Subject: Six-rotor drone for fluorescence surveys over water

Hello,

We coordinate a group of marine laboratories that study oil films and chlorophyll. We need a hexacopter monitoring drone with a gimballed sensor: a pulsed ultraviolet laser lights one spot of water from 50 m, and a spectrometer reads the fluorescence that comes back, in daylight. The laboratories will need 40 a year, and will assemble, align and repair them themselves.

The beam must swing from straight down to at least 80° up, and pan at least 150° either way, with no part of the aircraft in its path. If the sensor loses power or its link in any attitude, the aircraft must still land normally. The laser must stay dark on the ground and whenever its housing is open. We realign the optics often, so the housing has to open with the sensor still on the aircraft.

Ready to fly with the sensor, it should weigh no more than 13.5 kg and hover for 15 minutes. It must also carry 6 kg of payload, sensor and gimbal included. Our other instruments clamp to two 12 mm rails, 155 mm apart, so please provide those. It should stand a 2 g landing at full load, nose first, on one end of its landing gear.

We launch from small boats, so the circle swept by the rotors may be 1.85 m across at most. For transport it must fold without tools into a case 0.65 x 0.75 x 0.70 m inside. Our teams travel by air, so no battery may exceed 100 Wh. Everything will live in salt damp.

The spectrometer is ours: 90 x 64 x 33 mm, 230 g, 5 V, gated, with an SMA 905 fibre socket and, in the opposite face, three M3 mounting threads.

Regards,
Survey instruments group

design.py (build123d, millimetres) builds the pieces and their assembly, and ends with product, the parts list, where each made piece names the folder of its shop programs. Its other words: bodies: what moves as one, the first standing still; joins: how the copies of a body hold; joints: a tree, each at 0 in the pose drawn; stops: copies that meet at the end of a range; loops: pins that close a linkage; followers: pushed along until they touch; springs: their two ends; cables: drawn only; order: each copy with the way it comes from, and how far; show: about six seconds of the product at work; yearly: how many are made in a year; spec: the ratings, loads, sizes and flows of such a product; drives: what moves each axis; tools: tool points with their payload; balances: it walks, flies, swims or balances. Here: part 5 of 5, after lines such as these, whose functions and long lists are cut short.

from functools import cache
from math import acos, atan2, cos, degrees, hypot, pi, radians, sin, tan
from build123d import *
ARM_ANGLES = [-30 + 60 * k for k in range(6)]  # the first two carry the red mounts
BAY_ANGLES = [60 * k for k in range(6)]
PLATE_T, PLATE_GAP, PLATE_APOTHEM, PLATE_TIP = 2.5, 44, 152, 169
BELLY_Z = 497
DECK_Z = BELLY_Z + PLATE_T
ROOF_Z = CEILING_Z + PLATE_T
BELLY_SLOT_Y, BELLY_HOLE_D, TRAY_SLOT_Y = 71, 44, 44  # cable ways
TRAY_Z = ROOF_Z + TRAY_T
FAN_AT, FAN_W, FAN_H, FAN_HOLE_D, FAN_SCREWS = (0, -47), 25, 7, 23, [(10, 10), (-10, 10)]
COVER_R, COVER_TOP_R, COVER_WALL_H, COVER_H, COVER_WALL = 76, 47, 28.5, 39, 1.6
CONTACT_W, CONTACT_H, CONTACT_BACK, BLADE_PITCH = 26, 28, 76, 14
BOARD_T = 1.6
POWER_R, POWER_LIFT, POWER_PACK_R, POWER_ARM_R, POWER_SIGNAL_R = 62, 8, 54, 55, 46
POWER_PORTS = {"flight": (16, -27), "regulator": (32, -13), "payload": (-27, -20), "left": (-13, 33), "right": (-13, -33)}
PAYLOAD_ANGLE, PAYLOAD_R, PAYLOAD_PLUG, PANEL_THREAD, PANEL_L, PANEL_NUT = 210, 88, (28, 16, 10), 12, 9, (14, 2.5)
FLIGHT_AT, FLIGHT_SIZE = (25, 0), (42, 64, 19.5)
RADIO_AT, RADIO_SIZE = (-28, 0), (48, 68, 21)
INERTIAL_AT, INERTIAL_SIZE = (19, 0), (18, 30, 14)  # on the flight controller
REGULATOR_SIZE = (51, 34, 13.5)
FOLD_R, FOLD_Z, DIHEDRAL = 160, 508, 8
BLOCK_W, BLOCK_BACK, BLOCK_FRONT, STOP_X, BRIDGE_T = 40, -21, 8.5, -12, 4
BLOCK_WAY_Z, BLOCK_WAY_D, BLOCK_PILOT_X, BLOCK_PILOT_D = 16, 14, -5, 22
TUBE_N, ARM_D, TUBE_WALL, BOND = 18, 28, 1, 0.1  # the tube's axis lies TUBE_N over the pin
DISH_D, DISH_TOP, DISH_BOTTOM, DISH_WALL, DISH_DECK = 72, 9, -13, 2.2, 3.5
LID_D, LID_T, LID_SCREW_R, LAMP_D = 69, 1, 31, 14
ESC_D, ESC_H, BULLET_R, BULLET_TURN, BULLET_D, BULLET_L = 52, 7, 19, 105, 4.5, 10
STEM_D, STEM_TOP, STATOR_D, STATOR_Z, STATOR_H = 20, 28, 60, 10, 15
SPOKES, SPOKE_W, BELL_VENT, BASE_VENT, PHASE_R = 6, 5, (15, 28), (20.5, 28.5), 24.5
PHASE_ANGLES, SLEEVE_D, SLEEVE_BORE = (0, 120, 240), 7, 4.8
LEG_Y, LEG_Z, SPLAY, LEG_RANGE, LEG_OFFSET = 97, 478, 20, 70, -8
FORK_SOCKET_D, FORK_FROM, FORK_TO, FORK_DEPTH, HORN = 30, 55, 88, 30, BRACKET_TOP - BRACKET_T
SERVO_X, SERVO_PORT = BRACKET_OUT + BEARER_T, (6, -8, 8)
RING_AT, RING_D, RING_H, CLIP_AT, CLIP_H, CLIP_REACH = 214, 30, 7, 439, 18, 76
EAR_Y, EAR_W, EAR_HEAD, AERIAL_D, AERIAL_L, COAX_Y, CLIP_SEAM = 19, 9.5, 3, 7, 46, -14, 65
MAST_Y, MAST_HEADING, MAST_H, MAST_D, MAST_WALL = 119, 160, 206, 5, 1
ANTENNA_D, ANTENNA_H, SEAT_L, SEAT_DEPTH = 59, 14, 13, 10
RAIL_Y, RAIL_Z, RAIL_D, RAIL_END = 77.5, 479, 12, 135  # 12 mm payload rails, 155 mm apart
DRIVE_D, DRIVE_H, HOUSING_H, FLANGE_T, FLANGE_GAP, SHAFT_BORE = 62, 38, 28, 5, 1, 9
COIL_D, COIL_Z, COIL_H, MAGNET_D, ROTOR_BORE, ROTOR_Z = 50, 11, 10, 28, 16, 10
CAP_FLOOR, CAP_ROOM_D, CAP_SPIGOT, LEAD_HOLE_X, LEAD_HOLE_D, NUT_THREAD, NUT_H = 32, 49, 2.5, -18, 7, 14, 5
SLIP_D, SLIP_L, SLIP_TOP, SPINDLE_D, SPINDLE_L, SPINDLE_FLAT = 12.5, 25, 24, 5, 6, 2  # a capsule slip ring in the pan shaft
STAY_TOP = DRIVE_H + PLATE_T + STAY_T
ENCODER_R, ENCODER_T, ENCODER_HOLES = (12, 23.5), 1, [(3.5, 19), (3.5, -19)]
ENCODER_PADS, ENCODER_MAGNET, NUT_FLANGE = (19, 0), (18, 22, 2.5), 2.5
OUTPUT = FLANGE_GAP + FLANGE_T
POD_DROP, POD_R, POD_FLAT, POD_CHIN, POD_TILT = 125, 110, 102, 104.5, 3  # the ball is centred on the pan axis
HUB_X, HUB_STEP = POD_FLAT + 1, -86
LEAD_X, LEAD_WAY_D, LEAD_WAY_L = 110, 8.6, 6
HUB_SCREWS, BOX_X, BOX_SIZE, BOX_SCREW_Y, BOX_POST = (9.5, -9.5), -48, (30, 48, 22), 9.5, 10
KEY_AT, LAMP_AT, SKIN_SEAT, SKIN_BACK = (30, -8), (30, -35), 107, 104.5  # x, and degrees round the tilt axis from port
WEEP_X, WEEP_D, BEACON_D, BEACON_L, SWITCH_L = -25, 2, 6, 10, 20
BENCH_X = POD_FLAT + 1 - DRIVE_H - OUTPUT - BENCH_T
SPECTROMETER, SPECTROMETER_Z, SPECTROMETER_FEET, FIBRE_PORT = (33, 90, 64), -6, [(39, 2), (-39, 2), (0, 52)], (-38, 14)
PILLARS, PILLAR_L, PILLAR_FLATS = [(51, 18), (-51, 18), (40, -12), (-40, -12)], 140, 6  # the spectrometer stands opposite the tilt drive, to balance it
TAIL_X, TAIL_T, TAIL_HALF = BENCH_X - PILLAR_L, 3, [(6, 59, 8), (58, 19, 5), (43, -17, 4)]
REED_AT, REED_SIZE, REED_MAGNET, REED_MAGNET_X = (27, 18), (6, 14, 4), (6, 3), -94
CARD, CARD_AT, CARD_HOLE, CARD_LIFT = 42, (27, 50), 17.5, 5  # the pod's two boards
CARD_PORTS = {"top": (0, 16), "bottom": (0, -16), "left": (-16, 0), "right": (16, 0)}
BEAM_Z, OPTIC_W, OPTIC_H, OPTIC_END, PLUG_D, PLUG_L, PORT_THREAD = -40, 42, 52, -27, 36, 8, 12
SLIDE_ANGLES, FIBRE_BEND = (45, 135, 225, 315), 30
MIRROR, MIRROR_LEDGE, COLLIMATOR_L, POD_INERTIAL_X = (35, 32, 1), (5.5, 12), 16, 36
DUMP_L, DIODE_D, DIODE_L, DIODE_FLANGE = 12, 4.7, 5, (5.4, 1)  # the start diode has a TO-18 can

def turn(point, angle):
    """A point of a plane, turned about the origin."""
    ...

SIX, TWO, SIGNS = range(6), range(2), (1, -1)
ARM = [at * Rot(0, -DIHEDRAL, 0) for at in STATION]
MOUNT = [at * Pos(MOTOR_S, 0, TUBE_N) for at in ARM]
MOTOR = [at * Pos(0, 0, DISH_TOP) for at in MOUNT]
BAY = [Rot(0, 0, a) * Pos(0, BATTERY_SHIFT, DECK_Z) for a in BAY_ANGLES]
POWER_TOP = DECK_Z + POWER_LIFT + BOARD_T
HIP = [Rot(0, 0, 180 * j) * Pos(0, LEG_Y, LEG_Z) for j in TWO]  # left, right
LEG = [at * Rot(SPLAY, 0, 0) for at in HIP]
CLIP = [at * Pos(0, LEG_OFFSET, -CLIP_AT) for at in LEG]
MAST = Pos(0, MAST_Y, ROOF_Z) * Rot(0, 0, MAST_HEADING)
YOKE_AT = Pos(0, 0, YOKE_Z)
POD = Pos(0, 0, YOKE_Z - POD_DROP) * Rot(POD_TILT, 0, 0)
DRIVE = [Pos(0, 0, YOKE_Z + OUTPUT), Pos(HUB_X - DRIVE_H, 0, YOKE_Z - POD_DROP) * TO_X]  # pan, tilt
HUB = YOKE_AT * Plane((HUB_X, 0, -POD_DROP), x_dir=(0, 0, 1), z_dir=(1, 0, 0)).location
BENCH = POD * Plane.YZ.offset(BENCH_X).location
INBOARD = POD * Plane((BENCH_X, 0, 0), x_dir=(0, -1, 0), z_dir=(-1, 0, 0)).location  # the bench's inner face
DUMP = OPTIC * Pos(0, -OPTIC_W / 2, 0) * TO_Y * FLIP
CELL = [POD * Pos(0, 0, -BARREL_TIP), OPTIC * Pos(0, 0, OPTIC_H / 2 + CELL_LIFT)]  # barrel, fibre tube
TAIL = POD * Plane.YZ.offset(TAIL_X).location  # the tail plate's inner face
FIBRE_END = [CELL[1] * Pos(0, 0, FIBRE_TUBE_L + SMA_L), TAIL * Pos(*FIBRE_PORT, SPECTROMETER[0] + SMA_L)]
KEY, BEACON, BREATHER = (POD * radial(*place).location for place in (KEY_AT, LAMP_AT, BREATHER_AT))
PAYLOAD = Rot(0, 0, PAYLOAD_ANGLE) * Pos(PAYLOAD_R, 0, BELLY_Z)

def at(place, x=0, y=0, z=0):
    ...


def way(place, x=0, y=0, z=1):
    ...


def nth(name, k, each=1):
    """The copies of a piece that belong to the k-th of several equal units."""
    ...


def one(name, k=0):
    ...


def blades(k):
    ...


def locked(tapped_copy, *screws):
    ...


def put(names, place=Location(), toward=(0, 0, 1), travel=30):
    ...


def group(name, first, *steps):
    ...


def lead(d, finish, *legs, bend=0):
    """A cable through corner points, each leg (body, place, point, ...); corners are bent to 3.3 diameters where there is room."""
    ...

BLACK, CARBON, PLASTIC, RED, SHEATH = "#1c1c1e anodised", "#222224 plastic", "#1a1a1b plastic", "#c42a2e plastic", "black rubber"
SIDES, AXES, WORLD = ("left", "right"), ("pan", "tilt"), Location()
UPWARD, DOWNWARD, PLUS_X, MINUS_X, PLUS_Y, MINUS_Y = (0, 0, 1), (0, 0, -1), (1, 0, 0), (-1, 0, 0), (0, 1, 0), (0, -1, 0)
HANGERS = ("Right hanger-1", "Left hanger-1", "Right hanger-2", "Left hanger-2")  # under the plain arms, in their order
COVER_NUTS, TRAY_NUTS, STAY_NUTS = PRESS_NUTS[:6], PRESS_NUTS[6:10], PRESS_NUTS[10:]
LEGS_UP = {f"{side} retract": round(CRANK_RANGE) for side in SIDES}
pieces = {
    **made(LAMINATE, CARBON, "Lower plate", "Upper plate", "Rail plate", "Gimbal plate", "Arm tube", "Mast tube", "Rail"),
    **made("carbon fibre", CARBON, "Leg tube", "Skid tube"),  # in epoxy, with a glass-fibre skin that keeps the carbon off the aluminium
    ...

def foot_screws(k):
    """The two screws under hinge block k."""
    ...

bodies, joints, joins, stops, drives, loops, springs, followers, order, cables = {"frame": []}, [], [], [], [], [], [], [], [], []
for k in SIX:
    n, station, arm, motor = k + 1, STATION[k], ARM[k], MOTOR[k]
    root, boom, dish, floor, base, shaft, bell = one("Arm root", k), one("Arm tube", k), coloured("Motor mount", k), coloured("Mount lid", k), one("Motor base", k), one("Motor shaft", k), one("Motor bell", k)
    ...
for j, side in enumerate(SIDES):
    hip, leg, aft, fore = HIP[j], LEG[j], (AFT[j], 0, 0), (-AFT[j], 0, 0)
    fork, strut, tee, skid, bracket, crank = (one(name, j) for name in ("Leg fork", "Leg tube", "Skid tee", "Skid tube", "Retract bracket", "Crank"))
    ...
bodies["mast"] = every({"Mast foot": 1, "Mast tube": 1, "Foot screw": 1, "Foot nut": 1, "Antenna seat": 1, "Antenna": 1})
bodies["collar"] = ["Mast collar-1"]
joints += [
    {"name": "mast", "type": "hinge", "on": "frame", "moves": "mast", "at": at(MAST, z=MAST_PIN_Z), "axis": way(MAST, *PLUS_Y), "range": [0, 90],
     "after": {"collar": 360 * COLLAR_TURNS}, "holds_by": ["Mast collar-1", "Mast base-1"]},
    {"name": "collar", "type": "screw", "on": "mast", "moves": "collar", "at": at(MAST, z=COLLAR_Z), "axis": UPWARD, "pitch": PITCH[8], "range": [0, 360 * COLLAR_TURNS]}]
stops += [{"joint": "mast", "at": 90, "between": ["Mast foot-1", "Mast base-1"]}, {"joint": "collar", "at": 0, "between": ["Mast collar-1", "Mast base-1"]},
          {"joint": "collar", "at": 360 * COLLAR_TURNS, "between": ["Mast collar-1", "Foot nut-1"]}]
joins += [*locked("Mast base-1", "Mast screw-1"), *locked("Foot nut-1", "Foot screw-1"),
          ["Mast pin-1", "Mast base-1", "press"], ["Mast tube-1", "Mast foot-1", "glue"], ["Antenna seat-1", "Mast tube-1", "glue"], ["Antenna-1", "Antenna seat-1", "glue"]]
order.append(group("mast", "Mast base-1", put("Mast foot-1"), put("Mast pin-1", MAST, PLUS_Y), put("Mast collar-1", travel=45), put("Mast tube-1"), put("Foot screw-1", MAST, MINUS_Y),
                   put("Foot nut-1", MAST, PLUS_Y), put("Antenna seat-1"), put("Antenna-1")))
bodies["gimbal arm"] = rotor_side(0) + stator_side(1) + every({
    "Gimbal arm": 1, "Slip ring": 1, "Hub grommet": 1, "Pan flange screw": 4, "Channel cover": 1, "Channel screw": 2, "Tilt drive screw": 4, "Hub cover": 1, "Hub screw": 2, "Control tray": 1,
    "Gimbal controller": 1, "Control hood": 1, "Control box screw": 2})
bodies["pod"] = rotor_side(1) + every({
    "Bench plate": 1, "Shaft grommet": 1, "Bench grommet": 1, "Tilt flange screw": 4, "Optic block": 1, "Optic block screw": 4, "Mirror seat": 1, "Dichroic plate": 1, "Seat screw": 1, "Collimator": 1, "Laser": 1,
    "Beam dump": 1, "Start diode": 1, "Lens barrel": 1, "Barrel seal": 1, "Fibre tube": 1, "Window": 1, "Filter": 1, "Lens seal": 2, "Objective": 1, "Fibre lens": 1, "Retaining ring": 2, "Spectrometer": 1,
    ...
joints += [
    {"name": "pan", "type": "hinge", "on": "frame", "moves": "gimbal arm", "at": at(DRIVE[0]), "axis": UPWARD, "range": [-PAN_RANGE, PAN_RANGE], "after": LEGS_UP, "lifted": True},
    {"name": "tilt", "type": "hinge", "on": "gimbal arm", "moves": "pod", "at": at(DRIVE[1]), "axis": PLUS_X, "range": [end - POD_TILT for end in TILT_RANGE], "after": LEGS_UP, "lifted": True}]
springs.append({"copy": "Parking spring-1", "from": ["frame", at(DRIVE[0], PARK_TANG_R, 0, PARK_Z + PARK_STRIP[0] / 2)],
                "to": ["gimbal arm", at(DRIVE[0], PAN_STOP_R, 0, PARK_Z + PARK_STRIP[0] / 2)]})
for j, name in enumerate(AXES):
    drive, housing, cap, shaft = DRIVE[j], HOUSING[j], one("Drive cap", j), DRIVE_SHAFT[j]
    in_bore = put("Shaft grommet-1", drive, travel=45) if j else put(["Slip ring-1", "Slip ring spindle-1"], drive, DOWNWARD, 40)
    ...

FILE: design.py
joins += [["Dichroic plate-1", "Mirror seat-1", "glue"], ["Pod inertial sensor-1", "Optic block-1", "glue"], ["Hub grommet-1", "Gimbal arm-1", "glue"],
          *locked("Drive housing-1", *nth("Pan drive screw", 0, 4)), *locked("Drive shaft-1", *nth("Pan flange screw", 0, 4)),
          *locked("Tilt housing-1", *nth("Tilt drive screw", 0, 4)), *locked("Tilt shaft-1", *nth("Tilt flange screw", 0, 4)),
          *locked("Optic block-1", "Seat screw-1", *nth("Optic block screw", 0, 4)), ["Bench grommet-1", "Bench plate-1", "glue"],
          *([one(name), "Avionics tray-1", "glue"] for name in ("Flight controller", "Radio", "Regulator")),  # on heat-conducting acrylic tape, good to 120 C
          ["Inertial unit-1", "Flight controller-1", "glue"], *locked("Avionics tray-1", *nth("Fan screw", 0, 2)),
          *(join for i, nut in enumerate(TRAY_NUTS) for join in ([nut, "Upper plate-1", "press"], *locked(nut, one("Tray screw", i)))),
          *(join for i, nut in enumerate(STAY_NUTS) for join in ([nut, "Gimbal plate-1", "press"], *locked(nut, one("Stay screw", i)))),
          ["Slip ring-1", "Drive shaft-1", "glue"], ["Shaft grommet-1", "Tilt shaft-1", "glue"], ["Start diode-1", "Beam dump-1", "glue"],
          ["Pod cap-1", "Pod band-1", "glue"],  # a bead of silicone sealant in the lap
          *([one(name), "Pod band-1", "glue"] for name in ("Pod gasket", "Emission lamp", "Breather")), ["Wiper-1", "Pod cap-1", "glue"], ["Reed switch-1", "Tail plate-1", "glue"],
          ["Reed magnet-1", "Pod dome-1", "glue"], *locked("Fibre tube-1", *nth("Slide screw", 0, 4)), *locked("Tail plate-1", *nth("Weight screw", 0, 2)),
          *(join for i in range(4) for join in locked(one("Pod pillar", i), one("Pod pillar screw", i), one("Pod pillar screw", i + 4))),
          *([insert, hanger, "press"] for i, hanger in enumerate(HANGERS) for insert in nth("Hanger insert", i, 2)),
          *(join for i in range(8) for join in locked(one("Hanger insert", i), one("Hanger screw", i))),
          *([one("Rail clamp", i), one("Rail", i // 2), "clamp"] for i in range(4)),
          ["Left hanger-1", "Rail-2", "glue"], ["Right hanger-2", "Rail-2", "glue"], ["Left hanger-2", "Rail-1", "glue"], ["Right hanger-1", "Rail-1", "glue"]]
order += [
    group("mirror", "Mirror seat-1", put("Dichroic plate-1", POD, PLUS_X)),
    group("optics", "Optic block-1", put("@mirror", POD, MINUS_X, 50), put("Seat screw-1", POD), put("Collimator-1", POD, PLUS_Y), put("Laser-1", POD, PLUS_Y), put("Beam dump-1", POD, MINUS_Y),
          put("Start diode-1", POD, MINUS_Y), put("@fibre tube", POD), put("Fibre slide-1", POD), *(put(one("Slide screw", i), POD, (*turn((1, 0), a), 0), 15) for i, a in enumerate(SLIDE_ANGLES)),
          put("Fibre plug-1", POD), put("Pod inertial sensor-1", POD)),

    group("tail", "Tail plate-1", put("Spectrometer-1", TAIL), put(nth("Spectrometer screw", 0, 3), INBOARD), put("Fibre plug-2", TAIL), put("Balance weight-1", INBOARD),
          put(nth("Weight washer", 0, 2), INBOARD), put(nth("Weight screw", 0, 2), INBOARD), put("Reed switch-1", INBOARD)),
    group("band", "Pod band-1", put("Key switch-1", KEY), put("Panel nut-2", KEY, DOWNWARD), put("Emission lamp-1", BEACON), put("Breather-1", BREATHER, DOWNWARD)),
    group("cap", "Pod cap-1", put("Wiper-1", INBOARD, travel=50)),
    group("dome", "Pod dome-1", put("Reed magnet-1", BENCH, travel=100)),
    group("pod", "Bench plate-1", put("Bench grommet-1", INBOARD), put(nth("Card spacer", 0, 8), INBOARD),
          put(["Laser driver-1", "Sensor board-1"], INBOARD), put(nth("Card screw", 0, 8), INBOARD), put("@optics", INBOARD), put(nth("Optic block screw", 0, 4), BENCH),
          put("@tilt drive", BENCH), put(nth("Tilt flange screw", 0, 4), INBOARD), put("@band", INBOARD, travel=100), put(nth("Pod band screw", 0, 4), BENCH),
          put(nth("Pod pillar", 0, 4), INBOARD, travel=100), put(nth("Pod pillar screw", 0, 4), BENCH), put("@cap", BENCH, travel=50), put(nth("Pod cap screw", 0, 2), INBOARD),
          put("@barrel", POD, DOWNWARD, 60), put("@tail", INBOARD, travel=70), put(nth("Pod pillar screw", 1, 4), INBOARD),  # here the fibre is aimed, and the pod balanced
          put("Pod gasket-1", INBOARD, travel=110), put("@dome", INBOARD, travel=110), put(nth("Pod dome screw", 0, 4), INBOARD, travel=80)),
    *(group(f"rail {i + 1}", one("Rail", i), put(one("Rail clamp", 2 * i), WORLD, MINUS_X, 100), put(one("Rail clamp", 2 * i + 1), WORLD, PLUS_X, 100), put(ahead, WORLD, PLUS_X), put(astern, WORLD, MINUS_X))
      for i, (ahead, astern) in enumerate((("Right hanger-1", "Left hanger-2"), ("Left hanger-1", "Right hanger-2")))),
    group("pan", "Gimbal arm-1", put("Hub grommet-1", WORLD, DOWNWARD, 80), put("@pan drive"), put(nth("Pan flange screw", 0, 4), WORLD, DOWNWARD), put("Control tray-1"), put("Gimbal controller-1"), put("Control hood-1"),
          put(nth("Control box screw", 0, 2), WORLD, DOWNWARD, 35)),
    group("gimbal plate", "Gimbal plate-1", put(STAY_NUTS, WORLD, DOWNWARD)),
    group("gimbal", "Rail plate-1", put(["@rail 1"]), put(["@rail 2"]), put(nth("Rail screw", 0, 4), WORLD, DOWNWARD), put(nth("Hanger insert", 0, 8)),
          put(nth("Damper", 0, 6)), put("@gimbal plate"), put("@pan", WORLD, DOWNWARD, 40), put(nth("Pan drive screw", 0, 4)), put("Ring stay-1"), put(nth("Stay screw", 0, 2)),
          put("@pod", WORLD, MINUS_Y, 140), put(nth("Tilt drive screw", 0, 4), HUB, travel=35), put("Hub cover-1", HUB), put(nth("Hub screw", 0, 2), HUB),
          put("Channel cover-1", WORLD, MINUS_Y), put(nth("Channel screw", 0, 2), WORLD, MINUS_Y))]

# ---------------------------------------------------------------- final assembly
order += [
    group("power board", "Power board-1", put(nth("Arm plug", 0, 6))),
    group("roof", "Upper plate-1", put(COVER_NUTS + TRAY_NUTS, WORLD, DOWNWARD), put("@mast"), put("Mast screw-1", WORLD, DOWNWARD)),
    group("tray", "Avionics tray-1", put("Regulator-1", WORLD, DOWNWARD), put("Fan-1"), put(nth("Fan screw", 0, 2)), put(["Flight controller-1", "Radio-1"]), put("Inertial unit-1")),
    {"put": ["Lower plate-1"]}, put("Payload plug-1", WORLD, DOWNWARD), put("Panel nut-1"), put(nth("Board pillar", 0, 4)), put(nth("Pillar screw", 0, 4), WORLD, DOWNWARD),
    put("@power board"), put(nth("Power board screw", 0, 4)), put(nth("Battery contact", 0, 6)),  # the contacts come with the board, soldered to it on the bench
    put(nth("Battery bay", 0, 6), travel=60), put(nth("Bay screw", 0, 6), WORLD, DOWNWARD),
    *(step for j, side in enumerate(SIDES) for step in (put(f"@{side} retract", WORLD, DOWNWARD), put(one("Bracket screw", j), WORLD, DOWNWARD, 70), put(one("Bracket nut", j), travel=50))),
    *(step for k in SIX for step in (put(f"@arm {k + 1}", travel=60), put(foot_screws(k), WORLD, DOWNWARD, 70))),
    *(step for j, side in enumerate(SIDES) for step in (
        {"put": [f"@{side} leg"], "path": [way(HIP[j], 0, -22, 0), [0, 0, -60]]}, put(one("Leg pin", j), WORLD, MINUS_X, 70), put(nth("Leg clip", j, 2), WORLD, DOWNWARD),
        put(one("Link screw", j), WORLD, MINUS_X), put(one("Leg spring", j), WORLD, DOWNWARD, 60))),
    put("@gimbal", WORLD, DOWNWARD, 80), put(nth("Hanger screw", 0, 8), travel=50),
    put("@roof", travel=60), put(nth("Upper block screw", 0, 12) + nth("Bay screw", 0, 18)[6:]), *(put(f"@knob {k + 1}") for k in SIX), put(nth("Knob screw", 0, 6)),
    put("@tray", travel=50), put(nth("Tray screw", 0, 4)), put("Top cover-1", travel=50),
    *({"put": [one("Cover screw", k)], "path": [[0, 0, 6.2], [*turn((15, 0), BAY_ANGLES[k]), 0]]} for k in SIX),
    *(step for k in SIX for step in (put(nth("Blade shim", k, 2), MOTOR[k]), put(blades(k), MOTOR[k]), put(nth("Blade washer", k, 2), MOTOR[k]), put(one("Top bar", k), MOTOR[k]),
                                     put(nth("Blade screw", k, 2), MOTOR[k]), put(one("Battery", k), BAY[k], PLUS_X, 100)))]

# ---------------------------------------------------------------- cables
# 44.4 V bus: six 22.2 V packs, two in series and three in parallel, 38 A hovering and 95 A at most. Each pack has its own protection, two 2 mm2 leads,
#   and an isolated CAN pair with its return. Dividers on the power board give the flight controller the bus and midpoint voltages too.
#   Rotors: one 25 A speed controller under each motor (held to 16 A, which is 1.2 N m), fed by an XT30 plug and two 1.3 mm2 leads, with a plugged signal lead and three plugged phase leads.
# 9 V 3 A, from the regulator, which has a 2 A fuse of its own on the bus: flight controller, inertial unit, antenna, radio and fan, 1.6 A in all. Nothing else hangs on it.
#   The flight harness carries all commands to the power board's ports.
# 12 V 3.5 A, from a converter on the power board, fused at both sides: the retract servos (0.7 A each, with their own drivers and potentiometers).
# 18 V 3.5 A, from a second converter, fused at both sides, through 5 A plugs and two 0.5 mm2 cores: the gimbal controller, which drives both torque motors (1.5 A each)
#   and reads both encoder boards and the pod's inertial sensor; and the pod (0.2 A). Gimbal controller and pod each have a serial pair of their own.
#   The pan slip ring has 18 ways of 2 A: three each for 18 V and its return, five for the serial pairs and the laser's enable, three for the pan motor, four for its encoder.
# 5 V and 3.3 V, made in the pod: laser driver, spectrometer and sensor board. The laser has current only with its key turned, the dome on (reed switch), the flight
#   controller's height enable high and the pod's processor asking; the emission lamp shows when the first three agree.
#   The start diode's coaxial lead goes to a comparator on the sensor board, which starts a timer as the pulse leaves; that opens the spectrometer's gate 6.7 ns a metre of range later.
# There are no brakes or stop button: a stick command stops the rotors, and each pack's button cuts the bus.
POLES, SIGNAL = ((1, "red rubber"), (-1, SHEATH)), "grey rubber"
OVER_PLUG, UNDER_BELLY, SLOT_LANE = 537, BELLY_Z - 6.5, (-7.5, -11)
ARM_SLACK = [(77, OVER_PLUG), (77, 509), (110, 509), (110, 540), (130, 540)]  # a wave that pays out 45 mm as the arm folds


def port(name, *heights):
    return [(*POWER_PORTS[name], z) for z in heights]


for k in SIX:
    spoke, arm_body, pack_z, pad_z = Rot(0, 0, ARM_ANGLES[k]), f"arm {k + 1}", PLATE_GAP / 2, POWER_TOP - DECK_Z
    way_z, esc_top = FOLD_Z + BLOCK_WAY_Z, DISH_BOTTOM + LID_T + ESC_H
    step = (9 - ESC_D / 2, esc_top - 2)
    for side, colour in POLES:
        y = side * BLADE_PITCH / 2
        cables.append(lead(3.6, colour, ("frame", BAY[k], (CONTACT_BACK, y, pack_z), (POWER_PACK_R, y, pack_z), (POWER_PACK_R, y, pad_z))))
        y = 1.7 * side
        cables.append(lead(3, colour, ("frame", spoke, (POWER_ARM_R, y, POWER_TOP + 17), (POWER_ARM_R, y, OVER_PLUG), *[(r, y + 2, z) for r, z in ARM_SLACK], (ARM_SLACK[-1][0], y, way_z - 3.5)),
                           (arm_body, ARM[k], (STOP_X + 4, y, TUBE_N - 3.3)), (arm_body, MOUNT[k], (-42, y, -3.3), (step[0] - 10, y, step[1]), (step[0], y, step[1]))))
    cables.append(lead(2.2, SIGNAL, ("frame", BAY[k], (CONTACT_BACK, 0, pack_z + 2), (POWER_SIGNAL_R, 0, pack_z + 2), (POWER_SIGNAL_R, 0, pad_z))))
    cables.append(lead(1.6, SIGNAL, ("frame", spoke, (POWER_SIGNAL_R, 0, POWER_TOP), (POWER_SIGNAL_R, 0, OVER_PLUG + 3.5), *[(r, 6.5, z) for r, z in ARM_SLACK], (ARM_SLACK[-1][0] + 2, 0, way_z + 2)),
                       (arm_body, ARM[k], (STOP_X + 4, 0, TUBE_N + 2.8)), (arm_body, MOUNT[k], (-12, 0, 2.8), (-12, 0, esc_top))))
    for a in PHASE_ANGLES:  # long enough to plug in with the lid hanging 35 mm below the dish
        curl = [(PHASE_R, 0, DISH_TOP + STATOR_Z - 2.5), (PHASE_R, 0, esc_top + 2), turn((PHASE_R + 5, 0, esc_top + 2), 32), *(turn((BULLET_R, y, esc_top + 2), BULLET_TURN) for y in (-12, 0))]
        cables.append(lead(2.4, SHEATH, (arm_body, MOUNT[k] * Rot(0, 0, a), *curl)))

# The tray's two leads to the power board cross the hub, so that they are plugged in through the hatch with the tray lifted 60 mm.
flight_y, radio_y, regulator_z = FLIGHT_SIZE[1] / 2, RADIO_SIZE[1] / 2, ROOF_Z - REGULATOR_SIZE[2] / 2
socket_z, flight_back = PANEL_L - 1.8, FLIGHT_AT[0] - FLIGHT_SIZE[0] / 2
cables += [
    lead(3.6, SIGNAL, ("frame", WORLD, (11.5, flight_y, TRAY_Z + 13), (11.5, TRAY_SLOT_Y, TRAY_Z + 13), (11.5, TRAY_SLOT_Y, 526), *port("flight", 526, POWER_TOP))),
    lead(2.4, SHEATH, ("frame", WORLD, (-REGULATOR_SIZE[0] / 2, 0, regulator_z), (-38, 0, regulator_z), (-38, 0, 522), *port("regulator", 522, POWER_TOP))),
    *(lead(2, SHEATH, ("frame", WORLD, (x, REGULATOR_SIZE[1] / 2, regulator_z), (x, TRAY_SLOT_Y, regulator_z), (x, TRAY_SLOT_Y, TRAY_Z + 7), (x, y, TRAY_Z + 7))) for x, y in ((7.5, flight_y), (-12, radio_y))),
    lead(1.2, SHEATH, ("frame", WORLD, (FAN_W / 2, FAN_AT[1] + 5, TRAY_Z + 4), (19, FAN_AT[1] + 5, TRAY_Z + 4), (19, -flight_y, TRAY_Z + 4))),
    lead(2, SIGNAL, ("frame", WORLD, (RADIO_AT[0] + RADIO_SIZE[0] / 2, 10, TRAY_Z + 10), (flight_back, 10, TRAY_Z + 10))),
    lead(1.6, SIGNAL, ("frame", WORLD, *[(INERTIAL_AT[0], INERTIAL_SIZE[1] / 2 + y, TRAY_Z + FLIGHT_SIZE[2] + z) for y, z in ((0, 7), (9, 7), (9, 0))])),
    lead(3.6, SHEATH, ("frame", PAYLOAD, (-PANEL_THREAD / 2, 0, socket_z), (-20, -7, socket_z), (-20, -10, 31), (-44, -9, 31)), ("frame", WORLD, *port("payload", BELLY_Z + 31, POWER_TOP))),
    lead(1.6, SHEATH, ("mast", MAST, *[turn((r, 0, z), -25) for r, z in ((13, MAST_H - ANTENNA_H), (13, MAST_H - 22), (3.4, MAST_H - 36), (3.4, 62), (9, 42))]),
         ("frame", WORLD, (-20, MAST_Y + 4, ROOF_Z + 14), *[(x, y, TRAY_Z + 1.2) for x, y in ((-14, MAST_Y - 16), (0, COVER_R + 12), (0, 62), (18, 54), (18, flight_y))]))]

for j, side in enumerate(SIDES):
    s, (coax_x, servo_x) = SIGNS[j], SLOT_LANE
    drop, rise, slot, socket = TRAY_SLOT_Y + 3 * s, TRAY_Z + 12 + 4 * s, s * BELLY_SLOT_Y, (-SERVO_X - SERVO_PORT[2], s * (LEG_Y + SERVO_PORT[0]), LEG_Z + SERVO_PORT[1])
    cables.append(lead(3, SHEATH, ("frame", WORLD, *port(side, POWER_TOP, 520), (servo_x, slot, 520), (servo_x, slot, UNDER_BELLY), (-42, s * (RAIL_Y + 7), UNDER_BELLY),
                                     (socket[0], socket[1] - 11 * s, socket[2]), socket)))
    cables.append(lead(1.8, SHEATH, ("frame", WORLD, (coax_x, radio_y, rise), (coax_x, drop, rise), (coax_x, drop, 525), (coax_x, slot, 525), (coax_x, slot, UNDER_BELLY), (0, s * (LEG_Y - 11), UNDER_BELLY - 1)),
                       (f"{side} leg", LEG[j], (0, -14, -2), (0, -33, -33), (0, -33, -FORK_TO - 4), (0, LEG_OFFSET + COAX_Y, -FORK_TO - 30)),
                       (f"{side} leg", CLIP[j], (0, COAX_Y, 34), (0, COAX_Y - 7, 16), (0, COAX_Y - 7, 0), (0, AERIAL_L - CLIP_REACH, 0))))

coil_end, encoder_top, plug_z, arch = COIL_Z + COIL_H + 3, CAP_FLOOR + ENCODER_T, BOX_POST - 3, STAY_TOP + 4.5
to_box = lambda x, y, z: [(BOX_X + x, y, z), (BOX_X + x, y, plug_z)]
payload_lane, motor_lane, encoder_lane, under_ring = (0, -1), (0, 1.5), (1.7, 0.55), OUTPUT + SLIP_TOP - SLIP_L
to_spindle = lambda lane: [(*lane, arch), (*lane, SLIP_TOP + SPINDLE_L)]
cables += [  # each of these three ends on the slip ring's spindle, and goes on from its body: nothing twists in pan
    lead(3, SHEATH, ("frame", PAYLOAD, (-0.75 * PAYLOAD_PLUG[0], 0, -PAYLOAD_PLUG[2] / 2)), ("frame", DRIVE[0], *to_spindle(payload_lane))),
    lead(2, SHEATH, ("frame", DRIVE[0], (LEAD_HOLE_X, 1.5, coil_end), (LEAD_HOLE_X, 1.5, arch), *to_spindle(motor_lane))),
    lead(1.5, SIGNAL, ("frame", DRIVE[0], (*ENCODER_PADS, encoder_top), (*ENCODER_PADS, arch), *to_spindle(encoder_lane))),
    *(lead(d, colour, ("gimbal arm", YOKE_AT, (x, y, under_ring), (x, y, z), *to_box(plug_x, y, z)))
      for d, colour, x, y, z, plug_x in ((3, SHEATH, 1.6, 0, -4.2, 8.5), (2, SHEATH, -1, 3.2, -4, 9.5), (1.5, SIGNAL, 0, -3.2, -3, 9.5)))]
along_arm = lambda lane, x, y, z: [*to_box(5, lane, -7.3)[::-1], (33, lane, -7.3), (49, lane, -5.8), (81, lane, -31), (99, lane, -55), (LEAD_X + x, y, -75), (LEAD_X + x, y, z - POD_DROP)]
card = lambda side, name, z=CARD_LIFT + BOARD_T, x=0: (side * CARD_AT[0] + CARD_PORTS[name][0] + x, CARD_AT[1] + CARD_PORTS[name][1], z)
drive_face, laser_end, sensor_top, tail_z = HUB_X - DRIVE_H, OPTIC_W / 2 + COLLIMATOR_L + 26, BEAM_Z + OPTIC_H / 2 + 4, PILLAR_L + TAIL_T
cables += [
    lead(2, SHEATH, ("gimbal arm", YOKE_AT, *along_arm(-1.9, 0, -1.9, -LEAD_HOLE_X), (drive_face + coil_end, -1.9, -LEAD_HOLE_X - POD_DROP))),
    lead(1.5, SIGNAL, ("gimbal arm", YOKE_AT, *along_arm(2.9, 0, 2.9, -ENCODER_PADS[0]), (drive_face + encoder_top, 2.9, -ENCODER_PADS[0] - POD_DROP))),
    lead(3, SHEATH, ("gimbal arm", YOKE_AT, *along_arm(0.6, 0, 0.6, 0), (HUB_X - 12, 0, -POD_DROP)), ("pod", INBOARD, (0, 0, 19), card(1, "bottom", 19), card(1, "bottom"))),
    lead(1.5, SIGNAL, ("gimbal arm", YOKE_AT, *along_arm(-3.8, -2.4, -0.8, 2.4), (HUB_X - 12, -0.8, 2.4 - POD_DROP)), ("pod", INBOARD, (-2.4, 0, 25), (-2.4, sensor_top, 25))),
    lead(3, SIGNAL, ("pod", INBOARD, card(1, "left"), card(1, "left", 18), card(-1, "right", 18), card(-1, "right"))),
    lead(3, SHEATH, ("pod", INBOARD, card(-1, "left"), card(-1, "left", 20), (-64, 30, 30), (-laser_end - 11, BEAM_Z, 40), (-laser_end - 11, BEAM_Z, BENCH_X), (-laser_end, BEAM_Z, BENCH_X))),
    lead(3, SIGNAL, ("pod", INBOARD, card(1, "top"), card(1, "top", 30), (24, 50, 90), (24, 50, PILLAR_L - SPECTROMETER[0]))),
    lead(1.5, SHEATH, ("pod", INBOARD, card(1, "right"), card(1, "right", 14), (64, 30, 16)), ("pod", DUMP, (0, 0, DUMP_L + 22), (0, 0, DUMP_L + DIODE_FLANGE[1]))),
    lead(1.6, SIGNAL, ("pod", INBOARD, card(-1, "bottom", x=-1.5), card(-1, "bottom", 16, -1.5), (-46, 4, 22)), ("pod", KEY, (0, 0, SKIN_SEAT - SWITCH_L - 8), (0, 0, SKIN_SEAT - SWITCH_L))),
    lead(1.2, SIGNAL, ("pod", INBOARD, card(-1, "bottom", x=1.5), card(-1, "bottom", 14, 1.5), (-50, -6, 18)), ("pod", BEACON, (0, 0, SKIN_SEAT - BEACON_L - 12), (0, 0, SKIN_SEAT - BEACON_L))),
    lead(1.2, SIGNAL, ("pod", INBOARD, card(-1, "top"), card(-1, "top", 30), (-48.5, 28.5, 90), (-48.5, 28.5, tail_z + 3), (-REED_AT[0] - REED_SIZE[0] / 2, REED_AT[1], tail_z + 2))),
    lead(3, "blue rubber", ("pod", FIBRE_END[0], (0, 0, 16), (0, 0, 16.5 + FIBRE_BEND), (36, -56, 16.5 + FIBRE_BEND)), ("pod", FIBRE_END[1], (0, 0, 78), (0, 0, 16)), bend=FIBRE_BEND)]

spin = lambda turns: {f"rotor {k + 1}": SIGNS[k % 2] * 360 * turns for k in SIX}
product = {
    "name": "Hexacopter with a laser fluorescence pod",
    "yearly": 40,
    "pieces": pieces, "bodies": bodies, "joins": joins, "joints": joints, "stops": stops, "loops": loops, "springs": springs, "followers": followers, "drives": drives, "order": order, "cables": cables,
    "balances": True,
    "tools": [{"on": "Lens barrel-1", "at": at(CELL[0]), "payload_kg": 0}, {"on": "Rail plate-1", "at": [0, 0, RAIL_Z], "payload_kg": 6}],  # the rails' 6 kg includes the gimbal and pod
    "show": [
        {"move": {f"blade {k + 1}{i}": 90 for k in SIX for i in "ab"}, "seconds": 0.8},
        {"move": spin(1), "seconds": 0.8},
        {"move": {**spin(4), **LEGS_UP}, "seconds": 1.6, "steady": True},
        {"move": {**spin(6), "pan": 100, "tilt": 70}, "seconds": 1.2, "steady": True},
        {"move": {**spin(9), "pan": -90, "tilt": 20}, "seconds": 1.6, "steady": True},
        {"move": {**spin(11), "pan": 0, "tilt": -POD_TILT}, "seconds": 1, "steady": True}],
    "spec": {"grams": 12700, "size": [None, None, 752], "volts": 44.4, "watts": 1700,  # the mass is an estimate: 11.2 kg of aircraft and a 1.5 kg sensor; the power is for hovering
             "loads": [{"on": "Motor base-1", "newtons": 50, "way": way(MOTOR[0])},  # a rotor's peak thrust
                       {"on": "Skid cap-1", "newtons": 169, "way": UPWARD}]},  # one leg's share of a 2 g landing at 17.2 kg, nose first
}
